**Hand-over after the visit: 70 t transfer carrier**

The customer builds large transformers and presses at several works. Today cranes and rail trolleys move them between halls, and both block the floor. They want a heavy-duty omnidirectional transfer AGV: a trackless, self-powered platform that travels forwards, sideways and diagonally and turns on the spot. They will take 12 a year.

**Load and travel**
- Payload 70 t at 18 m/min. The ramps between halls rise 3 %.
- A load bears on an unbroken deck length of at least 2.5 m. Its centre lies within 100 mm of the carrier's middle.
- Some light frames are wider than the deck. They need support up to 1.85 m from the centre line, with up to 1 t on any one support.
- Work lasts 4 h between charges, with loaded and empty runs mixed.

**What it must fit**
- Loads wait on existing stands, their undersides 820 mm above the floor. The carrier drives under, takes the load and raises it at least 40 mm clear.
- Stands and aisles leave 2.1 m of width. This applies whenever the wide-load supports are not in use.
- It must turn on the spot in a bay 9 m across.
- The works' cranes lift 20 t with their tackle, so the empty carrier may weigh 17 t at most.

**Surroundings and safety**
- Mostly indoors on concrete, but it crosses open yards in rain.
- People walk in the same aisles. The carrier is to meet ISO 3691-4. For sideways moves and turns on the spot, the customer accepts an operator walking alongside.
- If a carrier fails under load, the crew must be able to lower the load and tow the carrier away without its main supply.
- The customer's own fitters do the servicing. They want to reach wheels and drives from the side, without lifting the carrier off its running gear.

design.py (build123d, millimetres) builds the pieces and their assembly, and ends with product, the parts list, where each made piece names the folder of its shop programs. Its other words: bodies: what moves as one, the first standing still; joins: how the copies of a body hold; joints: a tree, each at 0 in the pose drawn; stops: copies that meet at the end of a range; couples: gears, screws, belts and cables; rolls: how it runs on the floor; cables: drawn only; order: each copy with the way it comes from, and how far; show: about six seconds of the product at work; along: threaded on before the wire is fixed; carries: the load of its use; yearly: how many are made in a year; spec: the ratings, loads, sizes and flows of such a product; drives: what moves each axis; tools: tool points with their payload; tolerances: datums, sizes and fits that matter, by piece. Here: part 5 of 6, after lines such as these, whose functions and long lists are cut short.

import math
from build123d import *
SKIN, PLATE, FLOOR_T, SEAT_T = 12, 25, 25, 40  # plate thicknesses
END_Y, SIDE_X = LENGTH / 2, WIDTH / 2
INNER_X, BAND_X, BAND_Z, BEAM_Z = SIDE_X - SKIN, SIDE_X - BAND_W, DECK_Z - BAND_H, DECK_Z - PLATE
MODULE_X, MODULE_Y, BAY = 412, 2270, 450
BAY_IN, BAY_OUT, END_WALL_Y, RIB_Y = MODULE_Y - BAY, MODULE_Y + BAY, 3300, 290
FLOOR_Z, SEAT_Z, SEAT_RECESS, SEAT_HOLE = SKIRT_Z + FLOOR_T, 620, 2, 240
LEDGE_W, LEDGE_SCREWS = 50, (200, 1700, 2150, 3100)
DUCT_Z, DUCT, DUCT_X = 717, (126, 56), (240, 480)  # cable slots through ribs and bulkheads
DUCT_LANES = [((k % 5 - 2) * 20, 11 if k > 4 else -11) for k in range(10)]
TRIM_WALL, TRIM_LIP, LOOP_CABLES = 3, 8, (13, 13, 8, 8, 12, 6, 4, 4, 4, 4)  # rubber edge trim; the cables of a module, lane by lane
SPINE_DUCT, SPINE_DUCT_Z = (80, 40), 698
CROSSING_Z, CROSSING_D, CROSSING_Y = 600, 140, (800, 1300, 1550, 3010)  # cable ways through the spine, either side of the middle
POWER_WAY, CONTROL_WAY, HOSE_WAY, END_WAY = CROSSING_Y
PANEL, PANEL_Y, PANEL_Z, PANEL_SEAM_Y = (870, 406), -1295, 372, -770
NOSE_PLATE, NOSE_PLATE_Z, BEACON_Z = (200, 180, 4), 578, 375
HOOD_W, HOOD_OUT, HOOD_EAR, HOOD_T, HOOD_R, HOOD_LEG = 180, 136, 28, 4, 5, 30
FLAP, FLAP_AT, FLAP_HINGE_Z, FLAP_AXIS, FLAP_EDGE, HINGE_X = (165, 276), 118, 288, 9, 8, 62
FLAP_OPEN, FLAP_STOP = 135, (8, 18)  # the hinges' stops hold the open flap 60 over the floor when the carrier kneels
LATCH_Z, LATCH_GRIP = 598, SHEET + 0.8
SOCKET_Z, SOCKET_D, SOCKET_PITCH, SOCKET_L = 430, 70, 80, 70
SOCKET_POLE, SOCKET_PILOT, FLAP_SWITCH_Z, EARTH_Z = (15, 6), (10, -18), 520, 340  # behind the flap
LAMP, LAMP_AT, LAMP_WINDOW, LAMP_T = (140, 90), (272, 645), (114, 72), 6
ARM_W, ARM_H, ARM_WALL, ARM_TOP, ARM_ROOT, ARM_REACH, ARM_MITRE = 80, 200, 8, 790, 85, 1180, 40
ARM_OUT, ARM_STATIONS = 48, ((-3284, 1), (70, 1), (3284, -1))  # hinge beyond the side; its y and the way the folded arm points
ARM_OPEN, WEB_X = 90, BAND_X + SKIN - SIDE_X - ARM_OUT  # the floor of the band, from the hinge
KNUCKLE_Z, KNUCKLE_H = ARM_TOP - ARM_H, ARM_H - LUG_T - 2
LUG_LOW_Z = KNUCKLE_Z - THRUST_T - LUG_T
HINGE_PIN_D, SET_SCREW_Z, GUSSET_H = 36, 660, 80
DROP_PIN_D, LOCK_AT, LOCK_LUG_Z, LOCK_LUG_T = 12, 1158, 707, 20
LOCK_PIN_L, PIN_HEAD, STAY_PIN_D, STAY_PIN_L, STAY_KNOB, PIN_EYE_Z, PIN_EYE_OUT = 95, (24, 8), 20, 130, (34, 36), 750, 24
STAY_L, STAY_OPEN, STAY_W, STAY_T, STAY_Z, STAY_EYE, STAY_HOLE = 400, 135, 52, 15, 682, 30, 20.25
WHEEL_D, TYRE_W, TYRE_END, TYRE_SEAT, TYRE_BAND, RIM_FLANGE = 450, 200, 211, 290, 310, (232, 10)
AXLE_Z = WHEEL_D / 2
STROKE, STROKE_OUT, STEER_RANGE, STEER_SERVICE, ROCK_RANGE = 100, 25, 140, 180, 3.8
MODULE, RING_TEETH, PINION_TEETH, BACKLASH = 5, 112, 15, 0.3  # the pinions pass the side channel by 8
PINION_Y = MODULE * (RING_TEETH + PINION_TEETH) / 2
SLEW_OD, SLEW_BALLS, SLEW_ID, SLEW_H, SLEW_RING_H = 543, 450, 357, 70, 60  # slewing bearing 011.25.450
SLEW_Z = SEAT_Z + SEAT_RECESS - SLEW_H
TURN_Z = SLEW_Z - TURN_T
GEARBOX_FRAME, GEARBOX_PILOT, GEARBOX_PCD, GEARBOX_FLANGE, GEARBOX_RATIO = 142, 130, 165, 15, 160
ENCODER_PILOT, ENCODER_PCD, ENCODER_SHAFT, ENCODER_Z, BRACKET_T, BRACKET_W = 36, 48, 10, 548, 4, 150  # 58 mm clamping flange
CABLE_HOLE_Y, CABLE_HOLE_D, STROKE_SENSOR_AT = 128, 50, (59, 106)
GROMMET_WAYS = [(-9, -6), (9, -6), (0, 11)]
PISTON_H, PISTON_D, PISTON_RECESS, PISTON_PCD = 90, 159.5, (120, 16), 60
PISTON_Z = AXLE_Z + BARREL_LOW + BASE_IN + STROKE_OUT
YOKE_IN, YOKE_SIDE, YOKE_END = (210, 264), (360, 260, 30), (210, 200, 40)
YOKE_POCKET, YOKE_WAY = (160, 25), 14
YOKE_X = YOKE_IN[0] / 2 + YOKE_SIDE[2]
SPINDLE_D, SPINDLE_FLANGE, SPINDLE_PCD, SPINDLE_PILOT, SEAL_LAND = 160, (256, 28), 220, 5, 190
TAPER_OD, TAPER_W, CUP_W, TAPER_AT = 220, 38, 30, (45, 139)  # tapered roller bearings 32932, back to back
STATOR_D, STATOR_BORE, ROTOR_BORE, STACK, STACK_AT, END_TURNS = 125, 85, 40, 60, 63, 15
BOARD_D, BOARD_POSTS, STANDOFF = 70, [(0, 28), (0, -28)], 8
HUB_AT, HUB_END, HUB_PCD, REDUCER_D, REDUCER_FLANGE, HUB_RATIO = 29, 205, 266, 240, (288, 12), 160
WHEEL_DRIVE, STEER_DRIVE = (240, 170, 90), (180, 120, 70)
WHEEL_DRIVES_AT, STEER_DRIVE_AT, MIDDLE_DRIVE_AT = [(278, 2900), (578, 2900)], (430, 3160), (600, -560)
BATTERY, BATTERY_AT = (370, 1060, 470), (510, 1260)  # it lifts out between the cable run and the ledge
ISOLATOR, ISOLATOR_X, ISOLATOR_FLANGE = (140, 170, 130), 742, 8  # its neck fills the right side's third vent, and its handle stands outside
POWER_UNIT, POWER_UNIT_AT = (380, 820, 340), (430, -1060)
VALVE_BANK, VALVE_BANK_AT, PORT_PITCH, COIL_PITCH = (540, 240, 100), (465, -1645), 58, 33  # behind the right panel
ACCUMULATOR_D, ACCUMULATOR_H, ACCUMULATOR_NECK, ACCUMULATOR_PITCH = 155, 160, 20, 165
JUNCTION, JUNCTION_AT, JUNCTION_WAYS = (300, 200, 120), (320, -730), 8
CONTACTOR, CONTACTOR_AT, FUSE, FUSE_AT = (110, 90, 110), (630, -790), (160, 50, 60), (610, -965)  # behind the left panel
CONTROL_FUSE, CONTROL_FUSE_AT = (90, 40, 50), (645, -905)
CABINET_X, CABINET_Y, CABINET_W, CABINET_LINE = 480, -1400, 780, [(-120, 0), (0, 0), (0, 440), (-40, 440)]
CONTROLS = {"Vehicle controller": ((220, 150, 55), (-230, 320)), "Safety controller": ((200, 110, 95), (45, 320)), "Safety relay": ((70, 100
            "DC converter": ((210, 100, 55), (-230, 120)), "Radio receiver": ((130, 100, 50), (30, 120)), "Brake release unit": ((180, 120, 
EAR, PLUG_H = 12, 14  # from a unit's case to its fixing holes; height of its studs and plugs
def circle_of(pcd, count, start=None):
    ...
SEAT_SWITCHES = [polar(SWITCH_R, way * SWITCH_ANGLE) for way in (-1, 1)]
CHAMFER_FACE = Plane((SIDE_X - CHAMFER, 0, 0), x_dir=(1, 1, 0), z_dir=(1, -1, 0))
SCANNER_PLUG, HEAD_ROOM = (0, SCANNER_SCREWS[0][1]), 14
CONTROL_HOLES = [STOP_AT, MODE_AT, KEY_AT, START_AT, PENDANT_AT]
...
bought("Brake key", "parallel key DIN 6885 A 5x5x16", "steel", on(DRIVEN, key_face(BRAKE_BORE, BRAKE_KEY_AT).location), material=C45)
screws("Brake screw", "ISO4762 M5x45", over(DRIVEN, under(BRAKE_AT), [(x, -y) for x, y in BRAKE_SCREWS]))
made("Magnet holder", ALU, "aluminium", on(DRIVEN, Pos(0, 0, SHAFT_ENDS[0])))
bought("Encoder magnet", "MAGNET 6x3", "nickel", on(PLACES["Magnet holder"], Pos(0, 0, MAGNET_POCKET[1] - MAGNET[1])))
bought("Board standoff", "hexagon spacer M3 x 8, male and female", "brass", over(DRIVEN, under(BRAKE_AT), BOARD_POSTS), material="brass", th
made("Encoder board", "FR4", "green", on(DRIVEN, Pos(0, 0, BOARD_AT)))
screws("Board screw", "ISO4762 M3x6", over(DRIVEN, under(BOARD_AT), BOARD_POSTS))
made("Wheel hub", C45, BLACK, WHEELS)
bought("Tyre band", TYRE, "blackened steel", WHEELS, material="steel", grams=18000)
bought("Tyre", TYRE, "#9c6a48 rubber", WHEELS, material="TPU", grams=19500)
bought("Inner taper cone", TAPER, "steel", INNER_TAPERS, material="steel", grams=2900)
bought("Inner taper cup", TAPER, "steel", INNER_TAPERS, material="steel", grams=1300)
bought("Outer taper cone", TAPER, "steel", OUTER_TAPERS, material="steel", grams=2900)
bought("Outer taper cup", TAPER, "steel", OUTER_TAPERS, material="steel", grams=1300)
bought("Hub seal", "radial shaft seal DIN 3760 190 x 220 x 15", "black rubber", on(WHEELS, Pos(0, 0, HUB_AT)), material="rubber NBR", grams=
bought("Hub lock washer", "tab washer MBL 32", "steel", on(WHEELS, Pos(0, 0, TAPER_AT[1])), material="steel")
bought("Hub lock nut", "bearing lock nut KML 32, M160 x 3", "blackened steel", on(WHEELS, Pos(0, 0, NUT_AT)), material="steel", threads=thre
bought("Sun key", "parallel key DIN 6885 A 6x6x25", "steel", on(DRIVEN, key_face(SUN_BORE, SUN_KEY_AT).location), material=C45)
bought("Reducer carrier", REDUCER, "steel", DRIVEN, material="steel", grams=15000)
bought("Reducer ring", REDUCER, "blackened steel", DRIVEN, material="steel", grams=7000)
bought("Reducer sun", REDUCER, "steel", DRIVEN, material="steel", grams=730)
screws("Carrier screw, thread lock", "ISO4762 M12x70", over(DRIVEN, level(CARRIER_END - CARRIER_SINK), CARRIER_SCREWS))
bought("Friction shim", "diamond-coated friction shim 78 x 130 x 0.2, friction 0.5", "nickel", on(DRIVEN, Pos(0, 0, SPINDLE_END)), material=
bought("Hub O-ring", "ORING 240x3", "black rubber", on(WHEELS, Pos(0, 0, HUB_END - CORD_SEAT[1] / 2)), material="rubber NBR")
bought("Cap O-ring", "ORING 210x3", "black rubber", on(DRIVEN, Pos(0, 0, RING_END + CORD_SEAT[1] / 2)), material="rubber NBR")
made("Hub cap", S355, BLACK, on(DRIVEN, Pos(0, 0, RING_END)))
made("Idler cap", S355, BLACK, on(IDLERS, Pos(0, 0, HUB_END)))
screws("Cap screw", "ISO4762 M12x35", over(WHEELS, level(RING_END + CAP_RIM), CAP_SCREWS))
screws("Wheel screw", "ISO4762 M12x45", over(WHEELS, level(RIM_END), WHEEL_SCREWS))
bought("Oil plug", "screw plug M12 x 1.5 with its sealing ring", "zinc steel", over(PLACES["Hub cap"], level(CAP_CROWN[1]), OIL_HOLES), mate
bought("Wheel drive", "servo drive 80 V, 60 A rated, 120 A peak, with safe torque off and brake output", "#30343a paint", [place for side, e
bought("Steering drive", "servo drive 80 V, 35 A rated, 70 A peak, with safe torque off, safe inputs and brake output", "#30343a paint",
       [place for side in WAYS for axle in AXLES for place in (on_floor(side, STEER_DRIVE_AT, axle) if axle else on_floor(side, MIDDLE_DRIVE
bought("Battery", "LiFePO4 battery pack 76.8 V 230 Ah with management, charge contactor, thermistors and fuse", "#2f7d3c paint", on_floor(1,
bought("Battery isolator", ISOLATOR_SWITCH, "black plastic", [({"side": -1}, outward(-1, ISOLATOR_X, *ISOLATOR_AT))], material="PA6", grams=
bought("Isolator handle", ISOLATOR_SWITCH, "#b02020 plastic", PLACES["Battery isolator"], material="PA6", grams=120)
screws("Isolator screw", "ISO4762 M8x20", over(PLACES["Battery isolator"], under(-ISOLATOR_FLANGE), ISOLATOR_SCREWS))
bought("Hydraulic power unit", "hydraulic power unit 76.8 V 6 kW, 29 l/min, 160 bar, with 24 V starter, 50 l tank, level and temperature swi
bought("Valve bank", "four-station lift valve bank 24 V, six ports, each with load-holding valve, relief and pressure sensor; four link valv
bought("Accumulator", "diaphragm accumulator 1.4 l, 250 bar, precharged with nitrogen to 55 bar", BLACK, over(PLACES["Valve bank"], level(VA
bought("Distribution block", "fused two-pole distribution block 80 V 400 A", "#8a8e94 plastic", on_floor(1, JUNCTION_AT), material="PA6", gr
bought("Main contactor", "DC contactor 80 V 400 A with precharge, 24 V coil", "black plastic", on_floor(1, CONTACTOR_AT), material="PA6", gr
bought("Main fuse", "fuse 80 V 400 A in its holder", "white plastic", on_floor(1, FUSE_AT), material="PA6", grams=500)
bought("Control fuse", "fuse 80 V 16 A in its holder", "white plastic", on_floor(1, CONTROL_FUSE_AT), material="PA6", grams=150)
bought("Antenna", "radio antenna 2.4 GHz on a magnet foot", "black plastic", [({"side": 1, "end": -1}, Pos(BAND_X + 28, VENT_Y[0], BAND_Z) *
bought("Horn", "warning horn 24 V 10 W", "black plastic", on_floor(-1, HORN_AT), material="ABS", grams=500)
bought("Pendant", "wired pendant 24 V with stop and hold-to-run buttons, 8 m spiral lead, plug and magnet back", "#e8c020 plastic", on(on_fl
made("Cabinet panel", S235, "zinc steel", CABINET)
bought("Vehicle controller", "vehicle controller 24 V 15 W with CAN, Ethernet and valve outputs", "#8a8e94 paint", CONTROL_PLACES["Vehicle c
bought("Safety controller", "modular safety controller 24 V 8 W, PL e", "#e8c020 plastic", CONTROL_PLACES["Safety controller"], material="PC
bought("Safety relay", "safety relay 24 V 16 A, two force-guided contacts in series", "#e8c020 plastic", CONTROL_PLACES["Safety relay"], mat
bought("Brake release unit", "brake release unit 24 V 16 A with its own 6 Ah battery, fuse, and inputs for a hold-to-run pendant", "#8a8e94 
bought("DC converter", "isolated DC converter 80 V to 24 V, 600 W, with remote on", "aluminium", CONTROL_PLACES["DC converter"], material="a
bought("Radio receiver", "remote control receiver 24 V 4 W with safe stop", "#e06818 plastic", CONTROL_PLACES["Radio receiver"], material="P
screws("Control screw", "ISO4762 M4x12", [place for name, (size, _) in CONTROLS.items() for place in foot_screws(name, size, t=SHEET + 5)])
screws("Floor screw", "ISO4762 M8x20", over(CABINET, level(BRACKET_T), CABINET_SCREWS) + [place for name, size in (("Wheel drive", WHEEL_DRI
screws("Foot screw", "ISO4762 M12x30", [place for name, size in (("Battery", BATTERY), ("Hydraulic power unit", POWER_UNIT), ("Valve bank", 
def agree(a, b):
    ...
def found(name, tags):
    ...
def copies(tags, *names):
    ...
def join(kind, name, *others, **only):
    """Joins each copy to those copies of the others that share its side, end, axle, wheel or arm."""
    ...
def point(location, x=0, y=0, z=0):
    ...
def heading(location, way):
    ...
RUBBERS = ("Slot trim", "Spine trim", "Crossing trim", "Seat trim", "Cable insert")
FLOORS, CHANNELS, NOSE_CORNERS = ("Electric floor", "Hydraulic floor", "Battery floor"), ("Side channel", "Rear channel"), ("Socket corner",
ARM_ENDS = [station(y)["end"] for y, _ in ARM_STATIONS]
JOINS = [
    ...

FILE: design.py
    *[[f"{name}-{k + 1}", tags["in"], "glue"] for name in RUBBERS for k, (tags, _) in enumerate(PLACES[name])],
    *join("glue", "Outrigger arm", "Reflector", "Arm tag"),
    *join("glue", "Rating plate", "Wheel skirt"),
    *join("glue", "Load plate", "Side channel"),
    *join("glue", "Corner sign", "Socket corner"),
    *join("glue", "Lamp bezel", "White lens row", "Green lens row"),
    *join("glue", "Rod wiper", "Rod guide"),
    *join("glue", "Magnet holder", "Encoder magnet", "Rotor shaft"),
    *join("glue", "Spindle", "Wheel motor stator"),
    *join("press", "Rod dowel", "Piston rod", "Turn plate"),
    *join("press", "Guide dowel", "Cylinder barrel", "Rod guide"),
    *join("press", "Trunnion bush", "Cylinder barrel"),
    *join("press", "Yoke dowel", "Yoke end"),
    *join("press", "Spindle", "Shaft seal"),
    *join("press", "Rotor shaft", "Wheel motor rotor", "Front bearing inner", "Rear bearing inner"),
    *join("press", "Wheel hub", "Inner taper cup", "Outer taper cup", "Hub seal"),
    *join("press", "Turn plate", "Motor grommet", "Encoder grommet"),
]

BODIES, JOINTS, STOPS, COUPLES, DRIVES = {"frame": ["Spine web-1"]}, [], [], [], []
END_NAMES, SIDE_NAMES = {-1: "front", 0: "middle", 1: "rear"}, {1: "left", -1: "right"}
WHEEL_RPM = 18000 / (math.pi * WHEEL_D)  # at 18 m/min
STEER_RATIO = GEARBOX_RATIO * RING_TEETH / PINION_TEETH


def module_name(tags):
    return f"{END_NAMES[tags.get('end', 0)]} {SIDE_NAMES[tags['side']]}"


def wheel_name(tags):
    return f"{module_name(tags)} {'outer' if tags['wheel'] == tags['side'] else 'inner'}"


def arm_name(tags):
    return f"{END_NAMES[tags['arm'] - 1]} {SIDE_NAMES[tags['side']]} outrigger"


def joint(name, kind, parent, body, at, axis, members, **more):
    BODIES[body] = members
    JOINTS.append({"name": name, "type": kind, "on": parent, "moves": body, "at": at, "axis": axis, **more})


# Steering: the range is the controller's, 140 degrees each way at work; switches trip at 143. With the key selector at service, a module creeps on
# to 180, which brings its inner wheel to the opening; the stops meet at -146 and 182. Standing under full load, a module takes
# 4.3 kN m to turn, and 5.4 with the load at the edge of the load diagram; its gearmotor gives 5.8 without help from the wheels.
# Rocking: the axle swings freely, and the floor holds it
# Lift: 70 bar under full load, rated at 140, relieved at 160. Each corner cylinder has its own station of the valve bank. Two seat valves link each
# middle cylinder to the front or the rear station of its side. While the carrier is on, standing too, the one toward the lighter end is open, so the
# heavier end's cylinders never share their oil, and the carrier's tipping lines are its end axles. Not energised, each is a check valve that passes oil
# only from the middle to the corner, so a middle cylinder never carries more than a corner.
# A lock-out seat valve shuts each accumulator off except in travel, so that a load set down off centre does not lean the deck. It opens through an
# orifice, while the pump holds the height by the stroke sensors.
# The safety controller stops travel over 88 bar (9 t a tyre), lifting over 115 (11.8 t), and both if the mean of an end axle falls under 3 bar.
for tags, module in MODULES:
    m = module_name(tags)
    joint(f"{m} steer", "hinge", "frame", f"{m} turret", point(module, z=SLEW_Z + SLEW_H / 2), [0, 0, 1],
          copies(tags, "Turn plate", "Slewing inner ring", "Inner ring screw", "Turret stop", "Ring nipple", "Motor grommet", "Encoder grommet", "Stroke sensor", "Stroke sensor nut",
                 "Steering gearmotor", "Gearmotor screw", "Encoder bracket", "Bracket screw", "Steering encoder", "Encoder screw", "Piston rod", "Rod screw", "Rod dowel",
                 "Hose burst valve", "Piston", "Piston screw", "Rod O-ring", "Guide band", "Piston seal"), range=[-STEER_RANGE, STEER_SERVICE])
    joint(f"{m} pinion", "hinge", f"{m} turret", f"{m} pinion", point(module, 0, PINION_Y, TURN_Z), [0, 0, 1], copies(tags, "Steering output shaft", "Steering pinion", "Pinion washer", "Pinion screw"))
    joint(f"{m} encoder", "hinge", f"{m} turret", f"{m} encoder", point(module, 0, -PINION_Y, ENCODER_Z), [0, 0, 1], copies(tags, "Steering encoder shaft", "Encoder pinion", "Encoder set screw"))
    joint(f"{m} lift", "slide", f"{m} turret", f"{m} barrel", point(module, z=AXLE_Z), [0, 0, -1],
          copies(tags, "Cylinder barrel", "Cylinder base", "Rod guide", "Rod wiper", "Guide clamp", "Breather", "Guide nipple", "Guide screw", "Guide dowel", "Trunnion bush"), range=[-STROKE_OUT, STROKE - STROKE_OUT])
    joint(f"{m} rock", "hinge", f"{m} barrel", f"{m} yoke", point(module, z=AXLE_Z), [0, 1, 0],
          copies(tags, "Yoke side", "Yoke end", "Yoke screw", "Yoke dowel", "Trunnion pin", "Trunnion screw", "Grease nipple", "Power socket", "Power plug", "Signal socket", "Signal plug",
                 "Spindle", "Idler spindle", "Spindle screw", "Wheel motor stator", "Bearing spring", "Front bearing outer", "Rear bearing outer", "Shaft seal", "End shield", "Shield screw", "Brake body",
                 "Brake screw", "Board standoff", "Encoder board", "Board screw", "Inner taper cone", "Outer taper cone", "Hub lock washer", "Hub lock nut", "Reducer carrier", "Carrier screw, thread lock", "Friction shim"),
          range=[-ROCK_RANGE, ROCK_RANGE], holds_by="load")
    STOPS += [{"joint": f"{m} lift", "at": at, "between": copies(tags, "Piston", other)} for at, other in ((-STROKE_OUT, "Cylinder base"), (STROKE - STROKE_OUT, "Rod guide"))]
    STOPS += [{"joint": f"{m} rock", "at": -way * ROCK_RANGE, "between": copies({**tags, "wheel": way}, "Yoke side", "Cylinder barrel")} for way in WAYS]
    COUPLES += [{"follows": f"{m} {follower}", "drive": f"{m} steer", "ratio": RING_TEETH / PINION_TEETH, "between": copies(tags, pinion, "Slewing ring gear")}
                for follower, pinion in (("pinion", "Steering pinion"), ("encoder", "Encoder pinion"))]
    DRIVES += [{"joint": f"{m} steer", "by": copies(tags, "Steering gearmotor", "Steering output shaft"), "rated": 5800, "peak": 8700, "speed": round(3000 * 6 / STEER_RATIO), "brake": True},
               {"joint": f"{m} lift", "by": copies(tags, "Cylinder barrel", "Piston"), "rated": 280000, "peak": 320000, "speed": 4, "brake": True}]

for tags, wheel in WHEELS:
    w, yoke = wheel_name(tags), f"{module_name(tags)} yoke"
    joint(f"{w} wheel", "hinge", yoke, f"{w} wheel", point(wheel, z=TYRE_END - TYRE_W / 2), [1, 0, 0],
          copies(tags, "Wheel hub", "Tyre band", "Tyre", "Inner taper cup", "Outer taper cup", "Hub seal", "Reducer ring", "Hub O-ring", "Cap O-ring", "Hub cap", "Idler cap", "Cap screw", "Wheel screw", "Oil plug"))
    if not tags["axle"]:
        continue
    joint(f"{w} rotor", "hinge", yoke, f"{w} rotor", point(wheel, z=STACK_AT + STACK / 2), [1, 0, 0],
          copies(tags, "Rotor shaft", "Wheel motor rotor", "Front bearing inner", "Rear bearing inner", "Brake disc", "Brake key", "Magnet holder", "Encoder magnet", "Sun key", "Reducer sun"))
    COUPLES.append({"follows": f"{w} rotor", "drive": f"{w} wheel", "ratio": HUB_RATIO, "between": copies(tags, "Reducer sun", "Reducer ring"), "unit": True})
    DRIVES.append({"joint": f"{w} wheel", "by": copies(tags, "Wheel motor stator", "Wheel motor rotor"), "rated": 1900, "peak": 3800, "speed": round(6 * WHEEL_RPM, 1), "brake": True})

for tags, hinge in ARMS:
    a = arm_name(tags)
    joint(a, "hinge", "frame", a, point(hinge, z=KNUCKLE_Z), [0, 0, -tags["hand"]], copies({**tags, "swings": True}, "Outrigger arm", "Knuckle", "Stay lug", "Hinge pin", "Hinge set screw", "Reflector", "Arm tag"), range=[0, ARM_OPEN])
    joint(f"{a} pin", "slide", a, f"{a} pin", point(hinge, 0, LOCK_AT, ARM_TOP), [0, 0, 1], copies(tags, "Lock pin"), range=[0, LOCK_PIN_L + 5], loose=True)
    joint(f"{a} stay", "hinge", "frame", f"{a} stay", point(found("Stay", tags)[0][1], z=STAY_T / 2), [0, 0, -tags["hand"]], copies(tags, "Stay"), range=[0, STAY_OPEN], after={a: ARM_OPEN})
    STOPS += [{"joint": a, "at": 0, "between": copies(tags, "Outrigger arm", "Lock lug")}, {"joint": a, "at": ARM_OPEN, "between": copies(tags, "Knuckle", "Hinge cheek")}]
    STOPS += [{"joint": f"{a} stay", "at": 0, "between": copies({**tags, "end": ARM_ENDS[tags["arm"]]}, "Stay", *CHANNELS)}, {"joint": f"{a} stay", "at": STAY_OPEN, "between": copies(tags, "Stay", "Outrigger arm")}]

for (tags, flap), (_, latch) in zip(FLAPS, LATCHES):
    f = f"{END_NAMES[tags['end']]} flap"
    joint(f"{f} latch", "hinge", "frame", f"{f} latch", point(latch, z=LATCH_GRIP + 2), heading(latch, (0, 0, 1)), copies(tags, "Latch lever"), holds_by=copies(tags, "Latch post", "Latch lever"))
    joint(f, "hinge", "frame", f, point(flap), heading(flap, (1, 0, 0)), copies(tags, "Charging flap", "Flap hinge leaf"), range=[0, FLAP_OPEN], after={f"{f} latch": 90}, holds_by="hand")
    STOPS += [{"joint": f, "at": 0, "between": copies(tags, "Charging flap", "Socket corner")}, {"joint": f, "at": FLAP_OPEN, "between": copies({**tags, "hinge": 1}, "Flap hinge leaf", "Flap hinge")}]

ISOLATOR_PAIR = copies({}, "Isolator handle", "Battery isolator")
joint("isolator", "hinge", "frame", "isolator handle", point(PLACES["Battery isolator"][0][1], z=ISOLATOR_FACE / 2), [1, 0, 0], ISOLATOR_PAIR[:1], range=[0, 90], holds_by=ISOLATOR_PAIR)
STOPS += [{"joint": "isolator", "at": at, "between": ISOLATOR_PAIR} for at in (0, 90)]

# ---- order of assembly
X, Y, Z, BACK = (1, 0, 0), (0, 1, 0), (0, 0, 1), (0, 0, -1)


def fit(tags, names, way=Z, travel=100):
    """Steps that bring a piece, or the parts of one unit, from a way given in its own frame."""
    names, steps = [names] if isinstance(names, str) else names, {}
    for name in names:
        for copy, location in found(name, tags):
            steps.setdefault(tuple(heading(location, way)), []).append(copy)
    return [{"put": put, "from": list(direction), "travel": travel} for direction, put in steps.items()]


def bring(tags, names, way, travel):
    """Steps that bring pieces one by one from a way given in the body's frame."""
    return [{"put": [copy], "from": list(way), "travel": travel} for copy in copies(tags, *names)]

def stretch(tags, *names):
    return [{"put": [copy], "in_place": "opened"} for copy in copies(tags, *names)]


def aside(name, *steps):
    GROUPS.append({"group": name, "steps": [step for some in steps for step in some]})
    return "@" + name


def mount(group, location, way=Z, travel=300):
    return [{"put": [group], "from": heading(location, way), "travel": travel}]


def wheel_motor(tags, wheel):
    w = wheel_name(tags)
    rotor = aside(f"{w} rotor", fit(tags, "Rotor shaft"), fit(tags, "Wheel motor rotor", BACK, 150), fit(tags, ("Rear bearing inner", "Rear bearing outer"), BACK),
                  fit(tags, ("Front bearing inner", "Front bearing outer")), fit(tags, "Brake key", Z, 20), fit(tags, "Magnet holder", BACK, 20), fit(tags, "Encoder magnet", BACK, 20))
    return [*fit(tags, "Spindle"), *fit(tags, "Wheel motor stator", BACK, 160), *fit(tags, "Bearing spring", BACK, 180), *mount(rotor, wheel, BACK, 230), *fit(tags, "Shaft seal"),
            *fit(tags, "Sun key", Z, 120), *fit(tags, "End shield", BACK), *fit(tags, "Shield screw"), *fit(tags, ("Brake body", "Brake disc"), BACK), *fit(tags, "Brake screw"),
            *fit(tags, "Board standoff"), *fit(tags, "Encoder board", BACK, 30), *fit(tags, "Board screw")]


def hub_drive(tags, wheel):
    """Built, filled and run on the bench with its side of the yoke; four screws then hold it, two plugs connect it, and the wheel goes on last."""
    w = wheel_name(tags)
    hub = aside(f"{w} hub", fit(tags, "Wheel hub"), fit(tags, ("Inner taper cup", "Inner taper cone"), BACK), fit(tags, "Hub seal", BACK, 40))
    unit = aside(f"{w} unit", wheel_motor(tags, wheel) if tags["axle"] else fit(tags, "Idler spindle"), fit(tags, "Yoke side", BACK, 50), fit(tags, "Spindle screw", Z, 60), fit(tags, ("Power socket", "Signal socket"), Z, 30),
                 mount(hub, wheel), fit(tags, ("Outer taper cup", "Outer taper cone"), BACK, 150), fit(tags, "Hub lock washer"), fit(tags, "Hub lock nut"),
                 fit(tags, "Friction shim"), fit(tags, "Hub O-ring", Z, 20), fit(tags, ("Reducer carrier", "Reducer ring", "Reducer sun")), fit(tags, "Carrier screw, thread lock"),
                 fit(tags, "Cap O-ring", Z, 40), fit(tags, ("Hub cap", "Idler cap"), Z, 40), fit(tags, "Cap screw"), fit(tags, "Oil plug", Z, 30))
    return [*mount(unit, wheel), *fit(tags, "Yoke screw", Z, 320), *fit(tags, ("Power plug", "Signal plug"), Z, 40), *fit(tags, ("Tyre band", "Tyre"), Z, 260), *fit(tags, "Wheel screw")]


def wheel_module(tags, module):
    m = module_name(tags)
    piston = aside(f"{m} piston", fit(tags, "Piston"), stretch(tags, "Piston seal", "Guide band"))
    barrel = aside(f"{m} barrel", fit(tags, "Cylinder barrel"), fit(tags, "Cylinder base", BACK, 50), fit(tags, "Trunnion bush", Z, 50))
    yoke_ends = [mount(aside(f"{m} yoke {END_NAMES[own['pin']]} end", fit(own, "Yoke end"), fit(own, "Yoke dowel", Z, 40)), pin, Z, 60) for own, pin in TRUNNIONS if agree(own, tags)]
    reader = aside(f"{m} encoder", fit(tags, "Encoder bracket"), fit(tags, ("Steering encoder", "Steering encoder shaft"), BACK), fit(tags, "Encoder screw", Z, 40),
                   fit(tags, "Encoder pinion", Z, 40), fit(tags, "Encoder set screw", Z, 60))
    turret = aside(f"{m} turret", fit(tags, "Turn plate"), fit(tags, "Turret stop"), fit(tags, "Ring nipple", Z, 20), fit(tags, "Motor grommet"), fit(tags, "Encoder grommet"), fit(tags, "Stroke sensor"),
                   fit(tags, "Stroke sensor nut", Z, 30), fit(tags, ("Steering gearmotor", "Steering output shaft"), BACK, 120), fit(tags, "Gearmotor screw", Z, 420),
                   fit(tags, "Steering pinion"), fit(tags, "Pinion washer"), fit(tags, "Pinion screw"), mount(reader, module, BACK, 100), fit(tags, "Bracket screw"),
                   fit(tags, ("Slewing inner ring", "Slewing ring gear")), fit(tags, "Inner ring screw"))
    return aside(m, fit(tags, "Piston rod"), *[fit(tags, name, BACK, 220) for name in ("Guide clamp", "Rod wiper", "Rod guide")], stretch(tags, "Rod O-ring"), mount(piston, module, BACK, 50), fit(tags, "Piston screw"),
                 mount(barrel, module, BACK), fit(tags, "Guide screw", Z, 220), fit(tags, "Guide dowel", Z, 220), fit(tags, "Breather", Z, 20), fit(tags, "Guide nipple", Z, 20),
                 *yoke_ends, fit(tags, "Trunnion pin"), fit(tags, "Trunnion screw"), fit(tags, "Grease nipple", Z, 20),
                 *[hub_drive(own, wheel) for own, wheel in WHEELS if agree(own, tags)], mount(turret, module, Z, 520), fit(tags, "Rod screw", Z, 130), fit(tags, "Rod dowel", Z, 130), fit(tags, "Hose burst valve"))


GROUPS, ALL = [], {}
STEPS = [*bring({"side": 1}, ["Spine web"], X, 50), *bring(ALL, ["Spine bottom", "Diaphragm"], (-1, 0, 0), 250), *bring({"side": -1}, ["Spine web"], (-1, 0, 0), 50),
         *bring(ALL, ["Spine top"], Z, 60), *bring(ALL, ["Seat plate"], BACK, 600)]
for side in WAYS:
    STEPS += bring({"side": side}, [*FLOORS, "Drive floor", "Bulkhead", "End wall", "Seat rib", "Isolator plate", *CHANNELS, "Skirt post"], (side, 0, 0), 800)
    STEPS += bring({"side": side}, ["Hoist rib", "Ledge"], Z, 240)
    STEPS += bring({"side": side, "swings": False}, ["End skirt", "Panel skirt", "Middle skirt", "Band stiffener", "Hinge pad", "Hoist boss", "Lock lug", "Stay lug"], (side, 0, 0), 150)
    STEPS += bring({"side": side}, ["Vent screen"], BACK, 450)
STEPS += fit(ALL, "Nose", Z, 50) + [step for name in NOSE_CORNERS for step in fit(ALL, name, (0, -1, 0), 550)] + fit(ALL, "Nose rim", Z, 30) + fit(ALL, "Nose plate", Z, 20)
for tags, nose in NOSES:
    flap = aside(f"{END_NAMES[tags['end']]} flap", fit(tags, "Charging flap"), *[fit({**tags, "hinge": way}, ("Flap hinge leaf", "Flap hinge"), Z, 30) for way in WAYS])
    STEPS += mount(flap, nose * CHAMFER_FACE.location, Z, 50)
for side in WAYS:
    STEPS += bring({"side": side}, ["Hinge lug", "Hinge gusset", "Hinge cheek", "Pin eye"], (side, 0, 0), 150)
STEPS += fit(ALL, "Seat stop", BACK, 500) + [{"put": copies(ALL, name), "in_place": "opened"} for name in RUBBERS]
STEPS += [{"put": ISOLATOR_PAIR, "path": [[180, 0, 0], [0, 0, 450]]}, *fit(ALL, "Isolator screw", Z, 160), *fit(ALL, "Arm sensor", BACK, 160), *fit(ALL, "Flap sensor", Z, 20)]
STEPS += fit(ALL, "Steering limit switch", Z, 250) + fit(ALL, "Limit switch nut", Z, 150) + bring(ALL, ["Antenna"], (-1, 0, 0), 150)
for tags, module in MODULES:
    STEPS += mount(wheel_module(tags, module), module, BACK, 700) + fit(tags, "Seat screw", Z, 250)
cabinet = aside("cabinet", fit(ALL, "Cabinet panel"), *[fit(ALL, name) for name in CONTROLS], fit(ALL, "Control screw", Z, 130))
STEPS += mount(cabinet, Location(), Z, 700)
for name in ("Wheel drive", "Steering drive", "Distribution block", "Main contactor", "Main fuse", "Control fuse", "Horn", "Floor screw", "Hydraulic power unit", "Battery", "Pendant"):
    STEPS += fit(ALL, name, Z, 720)
# The valve bank, its outer screws and its outermost accumulator go down beside the ledge, and then under it.
STEPS += [{"put": copies(ALL, "Valve bank"), "path": [[0, 0, 20], [36, 0, 0], [0, 0, 700]]}]
for name, reach, rise in (("Foot screw", EAR, 300), ("Accumulator", ACCUMULATOR_D / 2, 100)):
    covered = [copy for copy, place in found(name, ALL) if abs(place.position.X) + reach > BAND_X - LEDGE_W]
    STEPS += [{"put": covered, "path": [[0, 0, rise], [80, 0, 0], [0, 0, 720 - rise]]},
              {"put": [copy for copy in copies(ALL, name) if copy not in covered], "from": list(Z), "travel": 720}]
for tags, nose in NOSES:
    n = END_NAMES[tags["end"]]
    hood = aside(f"{n} hood", fit(tags, "Scanner hood"), fit(tags, "Hood roof", Z, 20), fit(tags, "Scanner guard", BACK, 20))
    scanner = aside(f"{n} scanner", fit(tags, "Scanner plate"), fit(tags, ("Safety scanner", "Scanner window"), (0, -1, 0), 30), fit(tags, "Scanner screw", Z, 40))
    lamp = aside(f"{n} lamp", fit(tags, "Lamp bezel"), fit(tags, "White lens row", BACK, 20), fit(tags, "Green lens row", BACK, 20), fit(tags, "Status board", BACK, 20), fit(tags, "Status board screw", Z, 20))
    STEPS += [*mount(scanner, nose, (0, -1, 0), 150), *mount(hood, nose, (0, -1, 0), 150), *fit(tags, "Hood screw", Z, 160),
              *fit(tags, ("Beacon base", "Beacon lens")), *mount(lamp, nose * CHAMFER_FACE.location, Z, 50), *fit(tags, "Bezel screw", Z, 30),
              *fit(tags, "Charging socket", BACK, 30), *fit(tags, "Socket screw", Z, 30), *fit(tags, "Earth screw", Z, 30), *fit(tags, ("Latch post", "Latch lever"), Z, 40)]
for tags, hinge in ARMS:
    arm = aside(arm_name(tags), fit(tags, "Knuckle"), fit(tags, "Outrigger arm", Y, 30), fit({**tags, "swings": True}, "Stay lug", X, 30), fit(tags, "Reflector", Z, 20), fit(tags, "Arm tag", Z, 20))
    out, clear = (tags["hand"], 0, 0), [tags["side"] * 150, 0, 0]
    STEPS += [*fit(tags, "Stay", out, 150), {"put": copies(tags, "Stay pivot"), "path": [[0, 0, SHOULDER_L + SHOULDER_THREAD[1] + 1], clear]}, {"put": copies(tags, "Stay nut"), "path": [[0, 0, -30], clear]}]
    STEPS += [*fit(tags, "Thrust washer", out), *mount(arm, hinge, out, 120), *fit(tags, "Hinge pin", Z, 280), *fit(tags, "Hinge set screw", Z, 40), *fit(tags, "Lock pin", Z, 120), *fit(tags, "Stay pin", Z, 200)]
for tags, door in DOORS:
    STEPS += mount(aside(f"{module_name(tags)} cover", fit(tags, "Side cover"), fit(tags, "Cover handle", Z, 20)), door, Z, 120)
    STEPS += mount(aside(f"{module_name(tags)} skirt", fit(tags, "Wheel skirt"), fit(tags, "Grille", BACK, 20), fit(tags, "Finger screen", BACK, 20)), door, Z, 120)
for tags, panel in PANELS:
    heads = [fit(tags, name, Z, 40) for name in ("Stop collar", "Emergency stop button", "Selector switch", "Start button", "Pendant socket")]
    STEPS += mount(aside(f"{SIDE_NAMES[tags['side']]} panel", fit(tags, "Control panel"), *heads, fit(tags, "Contact block", BACK, 40), fit(tags, "Pendant insert", BACK, 40),
                         fit(tags, ("Panel socket", "Panel plug"), BACK, 60)), panel, Z, 200)
STEPS += [*fit(ALL, "Cover screw", Z, 120), *fit(ALL, "Wheel hatch", Z, 120), *fit(ALL, "Shear pin", Z, 140), *fit(ALL, "Skirt screw", Z, 160), *fit(ALL, "Jack plug", Z, 120),
          *fit(ALL, "Rating plate", Z, 120), *fit(ALL, "Load plate", Z, 160), *fit(ALL, "Corner sign", Z, 120), *fit(ALL, "Hoist ring", Z, 150),
          *bring(ALL, ["Middle cover", "End cover"], Z, 60), *fit(ALL, "Deck screw", Z, 60), *fit(ALL, "Eye plug", Z, 30)]

# ================================================================ cables and hoses
# Rails
#   76.8 V, 400 A: two batteries (70 mm2 each), two-pole isolator, main fuse, contactor, distribution block; from there 35 mm2 and a 125 A fuse to each
#       corner, 25 mm2 on from drive to drive, 10 mm2 and 50 A to each middle steering drive, and 25 mm2 and 125 A to the pump.
#       Each charging socket feeds one battery through its charge contactor, which closes only while the pilot loop is shut: the open socket is dead.
#       The DC converter is fed between main fuse and contactor, by 2.5 mm2 and the control fuse; either key selector switches it on.
#       Both poles are insulated from the frame, every stud has its boot, and each socket's earth is screwed to the frame.
#   24 V, 25 A: DC converter; controllers, radio, scanners, lamps, contactor coil, and the drives' logic and brakes.
#   24 V switched, 16 A: safety relay; the vehicle controller's outputs to the lift valves and to the pump's starter have no other supply.
#   24 V, 16 A: the brake release unit's own battery, which the converter keeps charged; 3 x 1.5 mm2 to each module's drives.
#   5 V, 0.25 A: from each wheel drive to its encoder board.
# Loads and inputs
#   Wheel motor, 38 A, 80 A peak, and its brake, 0.8 A: wheel drive; 3 x 6 + 2 x 1 mm2 to the M40 plug on the yoke's side, inside which the cores part.
#   Encoder board and winding thermistor: wheel drive; six screened pairs to the M23 plug on the yoke's side.
#   Steering motor, 26 A, 40 A peak, with brake and encoder: steering drive; one hybrid cable, 3 x 4 mm2 and three pairs.
#   Steering encoder, limit switches, stroke sensor, the nearest arm's sensor: bus and safe inputs of the steering drive; an M12 lead each.
#   Drives: safety controller; one cable a module with 24 V, CAN and two channels of safe torque off, looped from drive to drive.
#   Pump, 90 A: the starter in its terminal box. Starter coil, the tank's level and temperature switch, valves, horn, status lamps, beacons,
#       battery bus: vehicle controller, a lead each.
#   Stop buttons, mode selectors, start buttons, pendant sockets, scanners, radio, pressure sensors, charging pilots, flap sensors: safety controller.
#       A stop, a charging plug or an open flap drops the contactor and the safety relay: the drives lose their torque, the brakes close, the pump stands
#       and the lift valves shut. An arm that is not folded widens the scanners' fields. Crabbing, spinning and travel with the lift more than 50 over
#       its drawn height lie outside those fields, and run only while the operator, who walks on the leading side, holds the remote's enabling switch.
# Without power: the hand wheel behind the right panel lowers the load. For towing by the hoist rings no panel comes off: the pendant is plugged into
#   either outside socket, and works the release unit from 8 m away while a button is held. "Steer" feeds the safety controller and, one at a time,
#   the six steering drives; that module's steering brake and both its wheel brakes open, and it creeps straight on 24 V (12 A) while the others hold.
#   "Tow" opens all eight wheel brakes (7 A, 50 minutes).
#   Each feed enters its drive by a diode in the brake plug; a button let go or a plug pulled shuts the brakes.
# Oil, 160 bar: pump, DN 10 to the valve bank, DN 6 to each cylinder; back by DN 12 through the filter to the tank. The load lowers the body.
# Each module's cables hang in a loop for the stroke, and lie in a bow of 1 m over the seat for the steering; both are drawn square
CABLES = []
BEND, HOSE_BEND = 3.2, 5  # bend radius over the diameter
POWER, PLUS, MINUS, SIGNAL, SENSOR, HOSE = "#e06818 rubber", "#b02020 rubber", "black rubber", "#2f8f4c rubber", "#8a8e94 rubber", "#1c1c1e rubber"
POLES, TRUNK, BRANCH = {1: PLUS, -1: MINUS}, *DUCT_X
CHAIN, TERMINALS, HOSE_LANES = "zinc steel", 14, {-1: 13, 1: 10, 0: 6}
FREE_LANES = {CONTROL_WAY: list(range(16)), HOSE_WAY: [lane for lane in range(16) if lane not in HOSE_LANES.values()]}
FREE_TERMINALS = {(name, row): list(range(TERMINALS)) for name in CONTROLS for row in WAYS}


def cable(d, finish, *way):
    """A cable along a line of points, rounded at the corners. A body's name holds for the points after it."""
    body, stops = "frame", []
    for item in way:
        if isinstance(item, (tuple, list)):
            stops.append((body, Vector(*item)))
        else:
            body = item
    legs = [(b - a).normalized() for (_, a), (_, b) in zip(stops, stops[1:])]
    through = []
    for (body, at), before, after in zip(stops, legs[:1] + legs, legs + legs[-1:]):
        back = (HOSE_BEND if finish == HOSE else BEND) * d * (after - before).length / (after + before).length
        ends = [(at - before * back, before), (at + after * back, after)] if back > 0.5 else [(at, after)]
        through += [[body, [round(v, 1) + 0 for v in spot], [round(v, 3) + 0 for v in leg]] for spot, leg in ends]
    CABLES.append({"d": d, "finish": finish, "through": through})


def duct(side, x, lane, y):
    """A point on one of the ten lanes through a row of slots: five below, five above."""
    return side * (x + DUCT_LANES[lane][0]), y, DUCT_Z + DUCT_LANES[lane][1]


def crossing(side, y, lane):
    """Through the spine toward a side, on one of sixteen lanes."""
    return [(way * side * 190, y + (lane % 4 - 1.5) * 24, CROSSING_Z + (lane // 4 - 1.5) * 24) for way in (-1, 1)]


def onto(at, z):
    """Straight down from z on a stud or plug."""
    return [(at[0], at[1], z), tuple(at)]


def arch(d, finish, a, b, z):
    cable(d, finish, *onto(a, z)[::-1], *onto(b, z))


def terminal(name, row):
    """Into the next free terminal in the upper or the lower row of a unit in the cabinet, from a point in front of it."""
    size, (y, z) = CONTROLS[name]
    y, z = CABINET_Y + y + (FREE_TERMINALS[name, row].pop(0) / (TERMINALS - 1) - 0.5) * 0.72 * size[0], FLOOR_Z + z + row * 0.3 * size[1]
    return [(CABINET_X + 190 - 20 * row, y, z), (CABINET_X + size[2] + PLUG_H, y, z)]


def from_cabinet(name, row=1):
    """Out of a terminal, and up over the cabinet's panel."""
    front, end = terminal(name, row)
    return [end, front, (*front[:2], 650 - 15 * row)]


def across(side, way=CONTROL_WAY):
    """From the cabinet's bay to a side, on the next free lane."""
    return crossing(-1, -way, FREE_LANES[way].pop(0)) if side < 0 else []


def into_trunk(side, lane, toward):
    return [*across(side), duct(side, TRUNK + 130, lane, CABINET_Y + toward * 220), duct(side, TRUNK, lane, CABINET_Y + toward * 350)]


def into_spine(x, mouth, toward):
    """From the mouth of a crossing into the spine, and up to its duct."""
    return [mouth, (x, *mouth[1:]), (x, mouth[1] + toward * 150, SPINE_DUCT_Z)]

def block_stud(pole, k):
    return point(PLACES["Distribution block"][0][1], *JUNCTION_STUDS[pole][k], JUNCTION[2] + PLUG_H)


def drive_plugs(side, axle):
    """For a module's wheel drives, if it has any, and its steering drive: B+, B-, the motor's plug, three signal plugs and the brake's plug."""
    places = [(at, WHEEL_DRIVE) for at in WHEEL_DRIVES_AT] + [(STEER_DRIVE_AT, STEER_DRIVE)] if axle else [(MIDDLE_DRIVE_AT, STEER_DRIVE)]
    return [[(side * x + dx, (axle or 1) * y + dy * size[1] / 4, FLOOR_Z + size[2] + PLUG_H)
             for dx, dy in [(k * size[0] / 6, -1) for k in (-2, -1, 1)] + [(k * 20, 1) for k in (-1, 0, 1)] + [(size[0] / 3, 1)]] for (x, y), size in places]


def module_cables(tags, module):
    side, axle, m = tags["side"], tags["axle"], module_name(tags)
    turret, yoke, drives, end = f"{m} turret", f"{m} yoke", drive_plugs(side, axle), loom_way(axle)
    steering, bay_y = drives[-1], axle * MODULE_Y + end * (BAY + 65)
    at = lambda x, y, z: point(module, x, y, z)
    loop_y, loop_z = 345, TURN_Z - 52

    def to_bay(lane, plug):
        return [duct(side, BRANCH, lane, axle * MODULE_Y + end * (RIB_Y - 70)), duct(side, BRANCH, lane, bay_y), *onto(plug, 470)]

    def twist(x, y, lane, plug):
        """From over the turn plate to the axis, then in a loose bow to the frame."""
        z = duct(side, BRANCH, lane, 0)[2]
        near, back, bow = -side * (130 + 13 * lane), -end * (160 + 14 * lane), side * (175 + 13 * lane)
        return [at(x, y, TURN_Z + 66), at(2 * x, 0.3 * y, SEAT_Z + 8), at(2 * x, 0.3 * y, z + 20), "frame", at(near, 0.3 * y, z + 20), at(near, back, z + 20),
                at(bow, back, z + 20), at(bow, end * 60, z + 20), *to_bay(lane, plug)]

    for own, wheel in DRIVEN:
        if not agree(own, tags):
            continue
        way, plugs = own["wheel"], drives[own["wheel"] == side]
        x, mid = way * (YOKE_X - YOKE_SIDE[2] / 2), -YOKE_SIDE[2] / 2
        parting = -YOKE_POCKET[0] / 2 - 4
        for kind, finish, fore, start, lane, plug in (("Power", POWER, -way, parting, 0, plugs[2]), ("Signal", SIGNAL, way, BOARD_D / 2 - 1, 2, plugs[3])):
            hole, socket = (way * GROMMET_WAYS[1][0], fore * (CABLE_HOLE_Y + GROMMET_WAYS[1][1])), found(f"{kind} socket", own)[0][1]
            cable(LOOP_CABLES[lane], finish, yoke, point(wheel, start, 0, mid), point(socket, z=-9))
            cable(LOOP_CABLES[lane], finish, yoke, point(socket, z=HUB_PLUGS[kind][2]), at(x, fore * loop_y, AXLE_Z), turret, at(x, fore * loop_y, loop_z),
                  at(x, fore * 205, loop_z), at(*hole, loop_z), *twist(*hole, lane + (way > 0), plug))
        for y in (-4.5, 0, 4.5):
            cable(4.5, POWER, yoke, point(wheel, parting, y, mid + 1), point(wheel, -56, y, mid + 1), point(wheel, -56, y, STACK_AT - END_TURNS))
        cable(3, SENSOR, yoke, point(wheel, parting, 0, mid - 4), point(wheel, -42, 0, mid - 4), point(wheel, -42, 0, BRAKE_AT))
    far, plug_z = CABLE_HOLE_Y + GROMMET_WAYS[2][1], TURN_Z - GEARBOX_L - 100
    plug_y = PINION_Y - SERVO_PLUG
    cable(LOOP_CABLES[4], POWER, turret, at(0, plug_y, plug_z), at(0, plug_y - 40, plug_z), at(0, plug_y - 40, loop_z - 60), at(0, far, loop_z + 14), *twist(0, far, 4, steering[2]))
    cable(LOOP_CABLES[5], SENSOR, turret, at(0, -PINION_Y, ENCODER_Z - 66), at(0, -PINION_Y, loop_z), at(0, -far, loop_z), *twist(0, -far, 5, steering[3]))
    cable(LOOP_CABLES[6], SENSOR, turret, at(*STROKE_SENSOR_AT, TURN_Z + 60), at(*STROKE_SENSOR_AT, TURN_Z + 72), *twist(STROKE_SENSOR_AT[0] / 2, STROKE_SENSOR_AT[1], 6, steering[3])[1:])
    for lane, spot in enumerate(SEAT_SWITCHES, 7):
        cable(LOOP_CABLES[lane], SENSOR, at(*spot, SWITCH_Z + 68), at(*spot, SWITCH_Z + 76 + lane), at(-60, end * 150, SWITCH_Z + 76 + lane), *to_bay(lane, steering[3]))
    sensor = found("Arm sensor", {"side": side, "arm": axle + 1})[0][1]
    cable(LOOP_CABLES[9], SENSOR, point(sensor, z=68), point(sensor, z=150), *(onto(steering[4], 470) if axle else to_bay(9, steering[4])))

    # The module's supply and bus, looped on from drive to drive.
    way = 2 * (axle > 0) + 4 * (not axle) + (side > 0)
    for lane, pole in enumerate(WAYS):
        over_spine = crossing(-1, -POWER_WAY, 8 + way + lane) if side < 0 else []
        aslant = [duct(side, TRUNK + 130, lane + 2, end * 110 - POWER_WAY)] if side < 0 else []
        along = [*aslant, duct(side, TRUNK, lane, end * 280 - POWER_WAY), duct(side, TRUNK, lane, bay_y)] if axle else []
        cable(14 if axle else 8, POLES[pole], *onto(block_stud(pole, way), 400)[::-1], *over_spine, *along, *onto(drives[0][lane], 470))
        for (source, load), z in zip(zip(drives, drives[1:]), (310 + 20 * lane, 272 + 16 * lane)):
            arch(12, POLES[pole], source[lane], load[lane], z)
    along = [*into_trunk(side, 2, end), duct(side, TRUNK, 2, bay_y), *onto(drives[0][4], 470)] if axle else [*across(side), *onto(steering[5], 600)]
    cable(10, SENSOR, *from_cabinet("Safety controller"), *along)
    if axle:
        arch(8, SENSOR, drives[0][5], drives[1][4], 275)
        arch(8, SENSOR, drives[1][5], steering[5], 275)
        cable(8, PLUS, *from_cabinet("Brake release unit"), *into_spine(side * 27, across(-1, HOSE_WAY)[0], end), *into_spine(side * 27, crossing(side, end * END_WAY, 5)[1], -end)[::-1], *onto(drives[0][6], 470))
        for source, load in zip(drives, drives[1:]):
            arch(8, PLUS, source[6], load[6], 258)
    else:
        cable(8, PLUS, *from_cabinet("Brake release unit"), *across(side), *onto(steering[6], 600))

    # Lift hose, on the swivel of the burst valve.
    lane, beyond = 9 if axle else 4, -1 if axle < 0 else 1
    port = point(PLACES["Valve bank"][0][1], *PORTS[2 + list(HOSE_LANES).index(axle) + 3 * (side < 0)], VALVE_BANK[2] + PLUG_H)
    _, y, z = crossing(-1, -HOSE_WAY, HOSE_LANES[axle])[0]
    over_spine = [duct(side, TRUNK, lane, beyond * 190 - HOSE_WAY), (350, beyond * 70 - HOSE_WAY, 650), (230, y, z), (port[0], y, z), *onto(port, 330)]
    cable(13, HOSE, at(0, 0, PISTON_Z + PISTON_H + ROD_END + 100), at(0, 0, duct(side, TRUNK, 9, 0)[2]), duct(side, TRUNK, lane, axle * MODULE_Y - beyond * 170),
          *(over_spine if side > 0 else [duct(side, TRUNK, lane, beyond * 90 - HOSE_WAY), *onto(port, 420)]))


def nose_cables(tags, nose):
    end = tags["end"]
    side, face, back = -end, nose * CHAMFER_FACE.location, -SKIN - SOCKET_L
    for x, name, d, z, y, out in ((-8, "Safety controller", 8, SCANNER_PLUG[1], -HOOD_T, 120), (8, "Vehicle controller", 5, BEACON_Z, SKIN, 70)):
        cable(d, SENSOR, *from_cabinet(name), *into_spine(x, across(-1)[0], end), (x, end * (END_Y - out), SPINE_DUCT_Z), point(nose, 0, out, z), point(nose, 0, y, z))
    pilot, earth = [(FLAP_AT + way * SOCKET_PILOT[0], SOCKET_Z + SOCKET_PILOT[1]) for way in WAYS]
    for d, name, lane, spot, depth, out in ((6, "Vehicle controller", 7, (LAMP_AT[0], LAMP_AT[1] - LED_ROWS[-1] / 2), -17, -90),
                                            (5, "Safety controller", 3, pilot, back, -130), (4, "Safety controller", 8, (FLAP_AT, FLAP_SWITCH_Z), -70, -110)):
        cable(d, SENSOR, *from_cabinet(name), *into_trunk(side, lane, end), duct(side, TRUNK, lane, end * (END_WALL_Y + 60)), point(face, *spot, out), point(face, *spot, depth))
    cable(6, SIGNAL, point(face, *earth, back), point(face, *earth, back - 25), point(face, FLAP_AT, EARTH_Z, back - 25), point(face, FLAP_AT, EARTH_Z, -SKIN - 6))
    for lane, pole in enumerate(WAYS, 5):
        plug, spot = (side * BATTERY_AT[0] + pole * BATTERY_PLUGS[-1][0], BATTERY_AT[1] + BATTERY_PLUGS[-1][1], FLOOR_Z + BATTERY[2] + PLUG_H), (FLAP_AT + pole * SOCKET_POLE[0], SOCKET_Z + SOCKET_POLE[1])
        cable(15, POLES[pole], point(face, *spot, back), point(face, *spot, -170), duct(side, TRUNK, lane, end * (END_WALL_Y + 70)),
              duct(side, TRUNK, lane, plug[1] + (90 if end > 0 else -100) + 15 * pole), *onto(plug, 680))


def supply_cables():
    stud = lambda name, x, size: point(PLACES[name][0][1], x * size[0] / 4, 0, size[2] + PLUG_H)
    isolator = {key: point(PLACES["Battery isolator"][0][1], x, ISOLATOR[1] / 2 + PLUG_H, z) for key, (x, z) in ISOLATOR_STUDS.items()}
    for side in WAYS:
        plug = lambda x, y: (side * BATTERY_AT[0] + x, BATTERY_AT[1] + y, FLOOR_Z + BATTERY[2] + PLUG_H)
        for pole in WAYS:
            over_spine = crossing(-1, POWER_WAY, 13 + (pole > 0)) if side > 0 else []
            cable(18, POLES[pole], *onto(plug(pole * BATTERY_PLUGS[-1][0], BATTERY_PLUGS[0][1]), 700)[::-1], *over_spine, *onto(isolator[1, pole], 700))
        cable(6, SENSOR, *from_cabinet("Vehicle controller"), *into_trunk(side, 8, 1), duct(side, TRUNK, 8, BATTERY_AT[1] - 150), *onto(plug(0, 0), 660))
    for pole, lane, load in ((1, 3, stud("Main fuse", 1, FUSE)), (-1, 7, block_stud(-1, 7))):
        cable(22, POLES[pole], *onto(isolator[-1, pole], 680 + 12 * pole)[::-1], *crossing(1, POWER_WAY, 5 + (pole > 0)),
              duct(1, TRUNK, lane, BAY + 120), duct(1, TRUNK, lane, -BAY - 110), *onto(load, 420))
    arch(22, PLUS, stud("Main fuse", -1, FUSE), stud("Main contactor", 1, CONTACTOR), 340)
    arch(22, PLUS, stud("Main contactor", -1, CONTACTOR), block_stud(1, 7), 340)
    for lane, pole in enumerate(WAYS):
        cable(12, POLES[pole], *onto(block_stud(pole, 6), 400)[::-1], *crossing(-1, -POWER_WAY, 1 + lane), *onto(point(PLACES["Hydraulic power unit"][0][1], 25 * pole, 265, 310), 560))
    arch(5, PLUS, stud("Main fuse", -1, FUSE), stud("Control fuse", -1, CONTROL_FUSE), 230)
    for pole, source in ((1, stud("Control fuse", 1, CONTROL_FUSE)), (-1, block_stud(-1, 7))):
        cable(5, POLES[pole], *onto(source, 380)[::-1], (CABINET_X + 215 + 5 * pole, CABINET_Y + CABINET_W / 2, 380), *terminal("DC converter", -1))


def pump_hoses():
    unit, bank = PLACES["Hydraulic power unit"][0][1], PLACES["Valve bank"][0][1]
    for d, source, port, z in ((17, point(unit, 50, 45, 290), PORTS[1], 590), (20, point(unit, -80, -120, POWER_UNIT[2] + 60), PORTS[0], 630)):
        arch(d, HOSE, source, point(bank, *port, VALVE_BANK[2] + PLUG_H), z)


def control_cables():
    links = [("DC converter", load) for load in ("Vehicle controller", "Safety controller", "Safety relay", "Radio receiver", "Brake release unit")]
    links += [("Radio receiver", "Safety controller"), ("Vehicle controller", "Safety controller"), ("Safety controller", "Safety relay"), ("Safety relay", "Vehicle controller"), ("Brake release unit", "Safety controller")]
    for source, load in links:
        cable(6, SENSOR, *terminal(source, 1)[::-1], *terminal(load, -1))
    valves, pump, horn, contactor = (PLACES[name][0][1] for name in ("Valve bank", "Hydraulic power unit", "Horn", "Main contactor"))
    cable(5, SENSOR, *from_cabinet("Safety controller"), *onto(point(contactor, 0, -30, CONTACTOR[2]), 600))
    coils, pressures = onto(point(valves, *COILS[-1], VALVE_BANK[2] + COIL_H), 480), onto(point(valves, *GAUGES[-1], VALVE_BANK[2] + GAUGE_H), 480)
    starter, tank = onto(point(pump, 0, 220, 310), 560), onto(point(pump, 100, -320, POWER_UNIT[2]), 560)
    for d, unit, row, last in ((10, "Vehicle controller", 1, coils), (6, "Safety controller", -1, pressures), (5, "Vehicle controller", 1, starter), (5, "Vehicle controller", 1, tank),
                               (5, "Vehicle controller", 1, [*onto(point(horn, 0, -75, 25), 560), point(horn, 0, -40, 25)])):
        cable(d, SENSOR, *from_cabinet(unit, row), *across(-1, HOSE_WAY), *last)
    antenna = PLACES["Antenna"][0][1]  # it hangs behind a vent, which lets the signal through
    cable(5, SENSOR, *from_cabinet("Radio receiver"), point(antenna, -110, 0, 6), point(antenna, -25, 0, 6))


def panel_cables(tags, panel):
    """Each control is wired to the socket on the panel's back. Three leads leave the plug in a loop, long enough to stand the panel on the floor."""
    side, hood = tags["side"], -sum(PANEL_PLUG_IN) / 2
    for x, y in CONTROL_HOLES:
        end, row = math.copysign(PANEL_PLUG[0] / 2, x), y / 10
        cable(5, SENSOR, point(panel, x, y, -48), point(panel, x, y, -80), point(panel, 2 * end, row, -20), point(panel, end, row, -20))
    for k, unit in enumerate(("Safety controller", "DC converter", "Brake release unit")):
        x, low, far = side * 12 * (k - 1), 12 * k - 215, side * (260 - 12 * k)
        loop = [point(panel, x, -PANEL_PLUG[1] / 2, hood), point(panel, x, low, hood), point(panel, far, low, -110)]
        if side > 0:
            cable(8, SENSOR, *loop, point(panel, far, 200, -110), point(panel, x + 100, 200 + 12 * k, -110), *terminal(unit, -1))
        else:
            cable(8, SENSOR, *from_cabinet(unit, -1), *across(-1), (-330, -CONTROL_WAY, 670), point(panel, far, 670 - PANEL_Z, -110), *loop[::-1])


def pin_chains(tags, hinge):
    """Each drop pin hangs on a chain, by which it is also pulled. The links are drawn as a cord."""
    at, arm = lambda x, y, z: point(hinge, tags["hand"] * x, y, z), arm_name(tags)
    cheek, neck, side = CHEEK_Y - SKIN / 2, PIN_EYE_Z + STAY_KNOB[1] / 2, ARM_W / 2 + 3
    eye, loop = (-ARM_OUT / 2, cheek - PIN_EYE_OUT), cheek - PIN_EYE_OUT - 30
    cable(4, CHAIN, at(eye[0], eye[1] - 7, neck), at(eye[0], loop, neck), at(eye[0], loop, LUG_LOW_Z), at(20, loop, LUG_LOW_Z), at(20, eye[1], SET_SCREW_Z), at(20, cheek, SET_SCREW_Z))
    head, sag = ARM_TOP + PIN_HEAD[1] / 2 + 1, ARM_TOP - 130
    cable(4, CHAIN, f"{arm} pin", at(PIN_HEAD[0] / 2, LOCK_AT, head), arm, at(side, LOCK_AT, head), at(side, LOCK_AT, sag), at(side, LOCK_AT - 36, sag), at(side - 1, LOCK_AT - 36, ARM_TOP - 25))


for tags, module in MODULES:
    module_cables(tags, module)
for tags, nose in NOSES:
    nose_cables(tags, nose)
for tags, hinge in ARMS:
    pin_chains(tags, hinge)
supply_cables()
pump_hoses()
control_cables()
for tags, panel in PANELS:
    panel_cables(tags, panel)

SPIN_ANGLE = round(math.degrees(math.atan2(MODULE_Y, MODULE_X)), 1)


def all_modules(axis, value):
    return {f"{module_name(tags)} {axis}": value(tags) if callable(value) else value for tags, _ in MODULES}


def all_arms(angle, pin):
    return {name: value for tags, _ in ARMS for name, value in ((arm_name(tags), angle), (f"{arm_name(tags)} pin", pin))}


SHOW = [{"move": all_modules("lift", -STROKE_OUT), "seconds": 0.5},
        {"move": {"roll": -1200}, "seconds": 1.1},
        {"move": all_modules("lift", 0), "seconds": 0.5},
        {"move": all_modules("steer", 90), "seconds": 0.6},
        {"move": all_modules("steer", lambda tags: tags["side"] * tags["axle"] * SPIN_ANGLE), "seconds": 0.6},
        {"move": all_modules("steer", 0), "seconds": 0.5},
        {"move": {"roll": 0}, "seconds": 1.1},
        {"move": all_arms(0, 45), "seconds": 0.2},
        {"move": all_arms(ARM_OPEN, 45), "seconds": 0.8},
        {"move": {**all_arms(ARM_OPEN, 0), **{f"{arm_name(tags)} stay": STAY_OPEN for tags, _ in ARMS}}, "seconds": 0.6}]

# Load diagram. With 70 t in the middle each of the twelve tyres carries 7.1 t. The load's centre may lie 130 off the centre line for travel
# (8.9 t a tyre) and 330 for standing and lifting (11.8 t); a stop while crabbing adds 2.9 t with the load's centre 1 m over the deck.
# A load beyond the limit for travel is set down with the carrier switched on.
# The carrier stands on its trunnions, 412 either side of the centre line. Empty, it bears 3.9 t m about that line with a factor of 1.5 against tipping:
# 8.9 t on the deck's edge amidships, or 2.3 t more on one side's arm tips than on the other's.
# Lengthwise the heavier end axle carries a third of the whole, and the load's moment over 3405; it may carry 36 t. So the load's centre may lie 350 from the
# middle with 70 t, 950 with 50 t, anywhere between the end axles with 30 t, and anywhere on the centre line with 10 t (a factor of 2.1 against tipping).
# The shares of the lengthwise and the sideways limit add up. Beyond these limits the pressure sensors sound the horn and bar travel.
# Over 30 t, the load bears on 2 m of the deck at least, or on bolsters no more than 2600 from the middle. Then the frame sees 150 MPa and a shear pin
# 185 kN (70 MPa); spread evenly, 65 MPa and 70 kN. A skirt or hatch comes off only with the deck empty and the body on stands.
PAYLOAD_KG = 70000


def seats(datum, *features, faces=(), place=0.05):
    """A drawing's datum face, its round fits, each as (diameter, z, band), and a point on each plane face that is held to its place."""
    return {"general": "ISO 2768-mK", "datums": [datum],
            "features": [{"at": [-d / 2, 0, z], "size": band, "ra": 0.8} for d, z, band in features] + [{"at": list(at), "place": place} for at in faces]}


def flats(across_flats, z):
    return [(round(x, 3), round(y, 3), z) for x, y in circle_of(across_flats, 4, 0)]


SPINDLE_DATUM, CONE_SEAT = [SPINDLE_FLANGE[0] / 2 - 3, 0, 0], (CONE_FIT, TAPER_AT[0] + TAPER_W / 2, "js6")
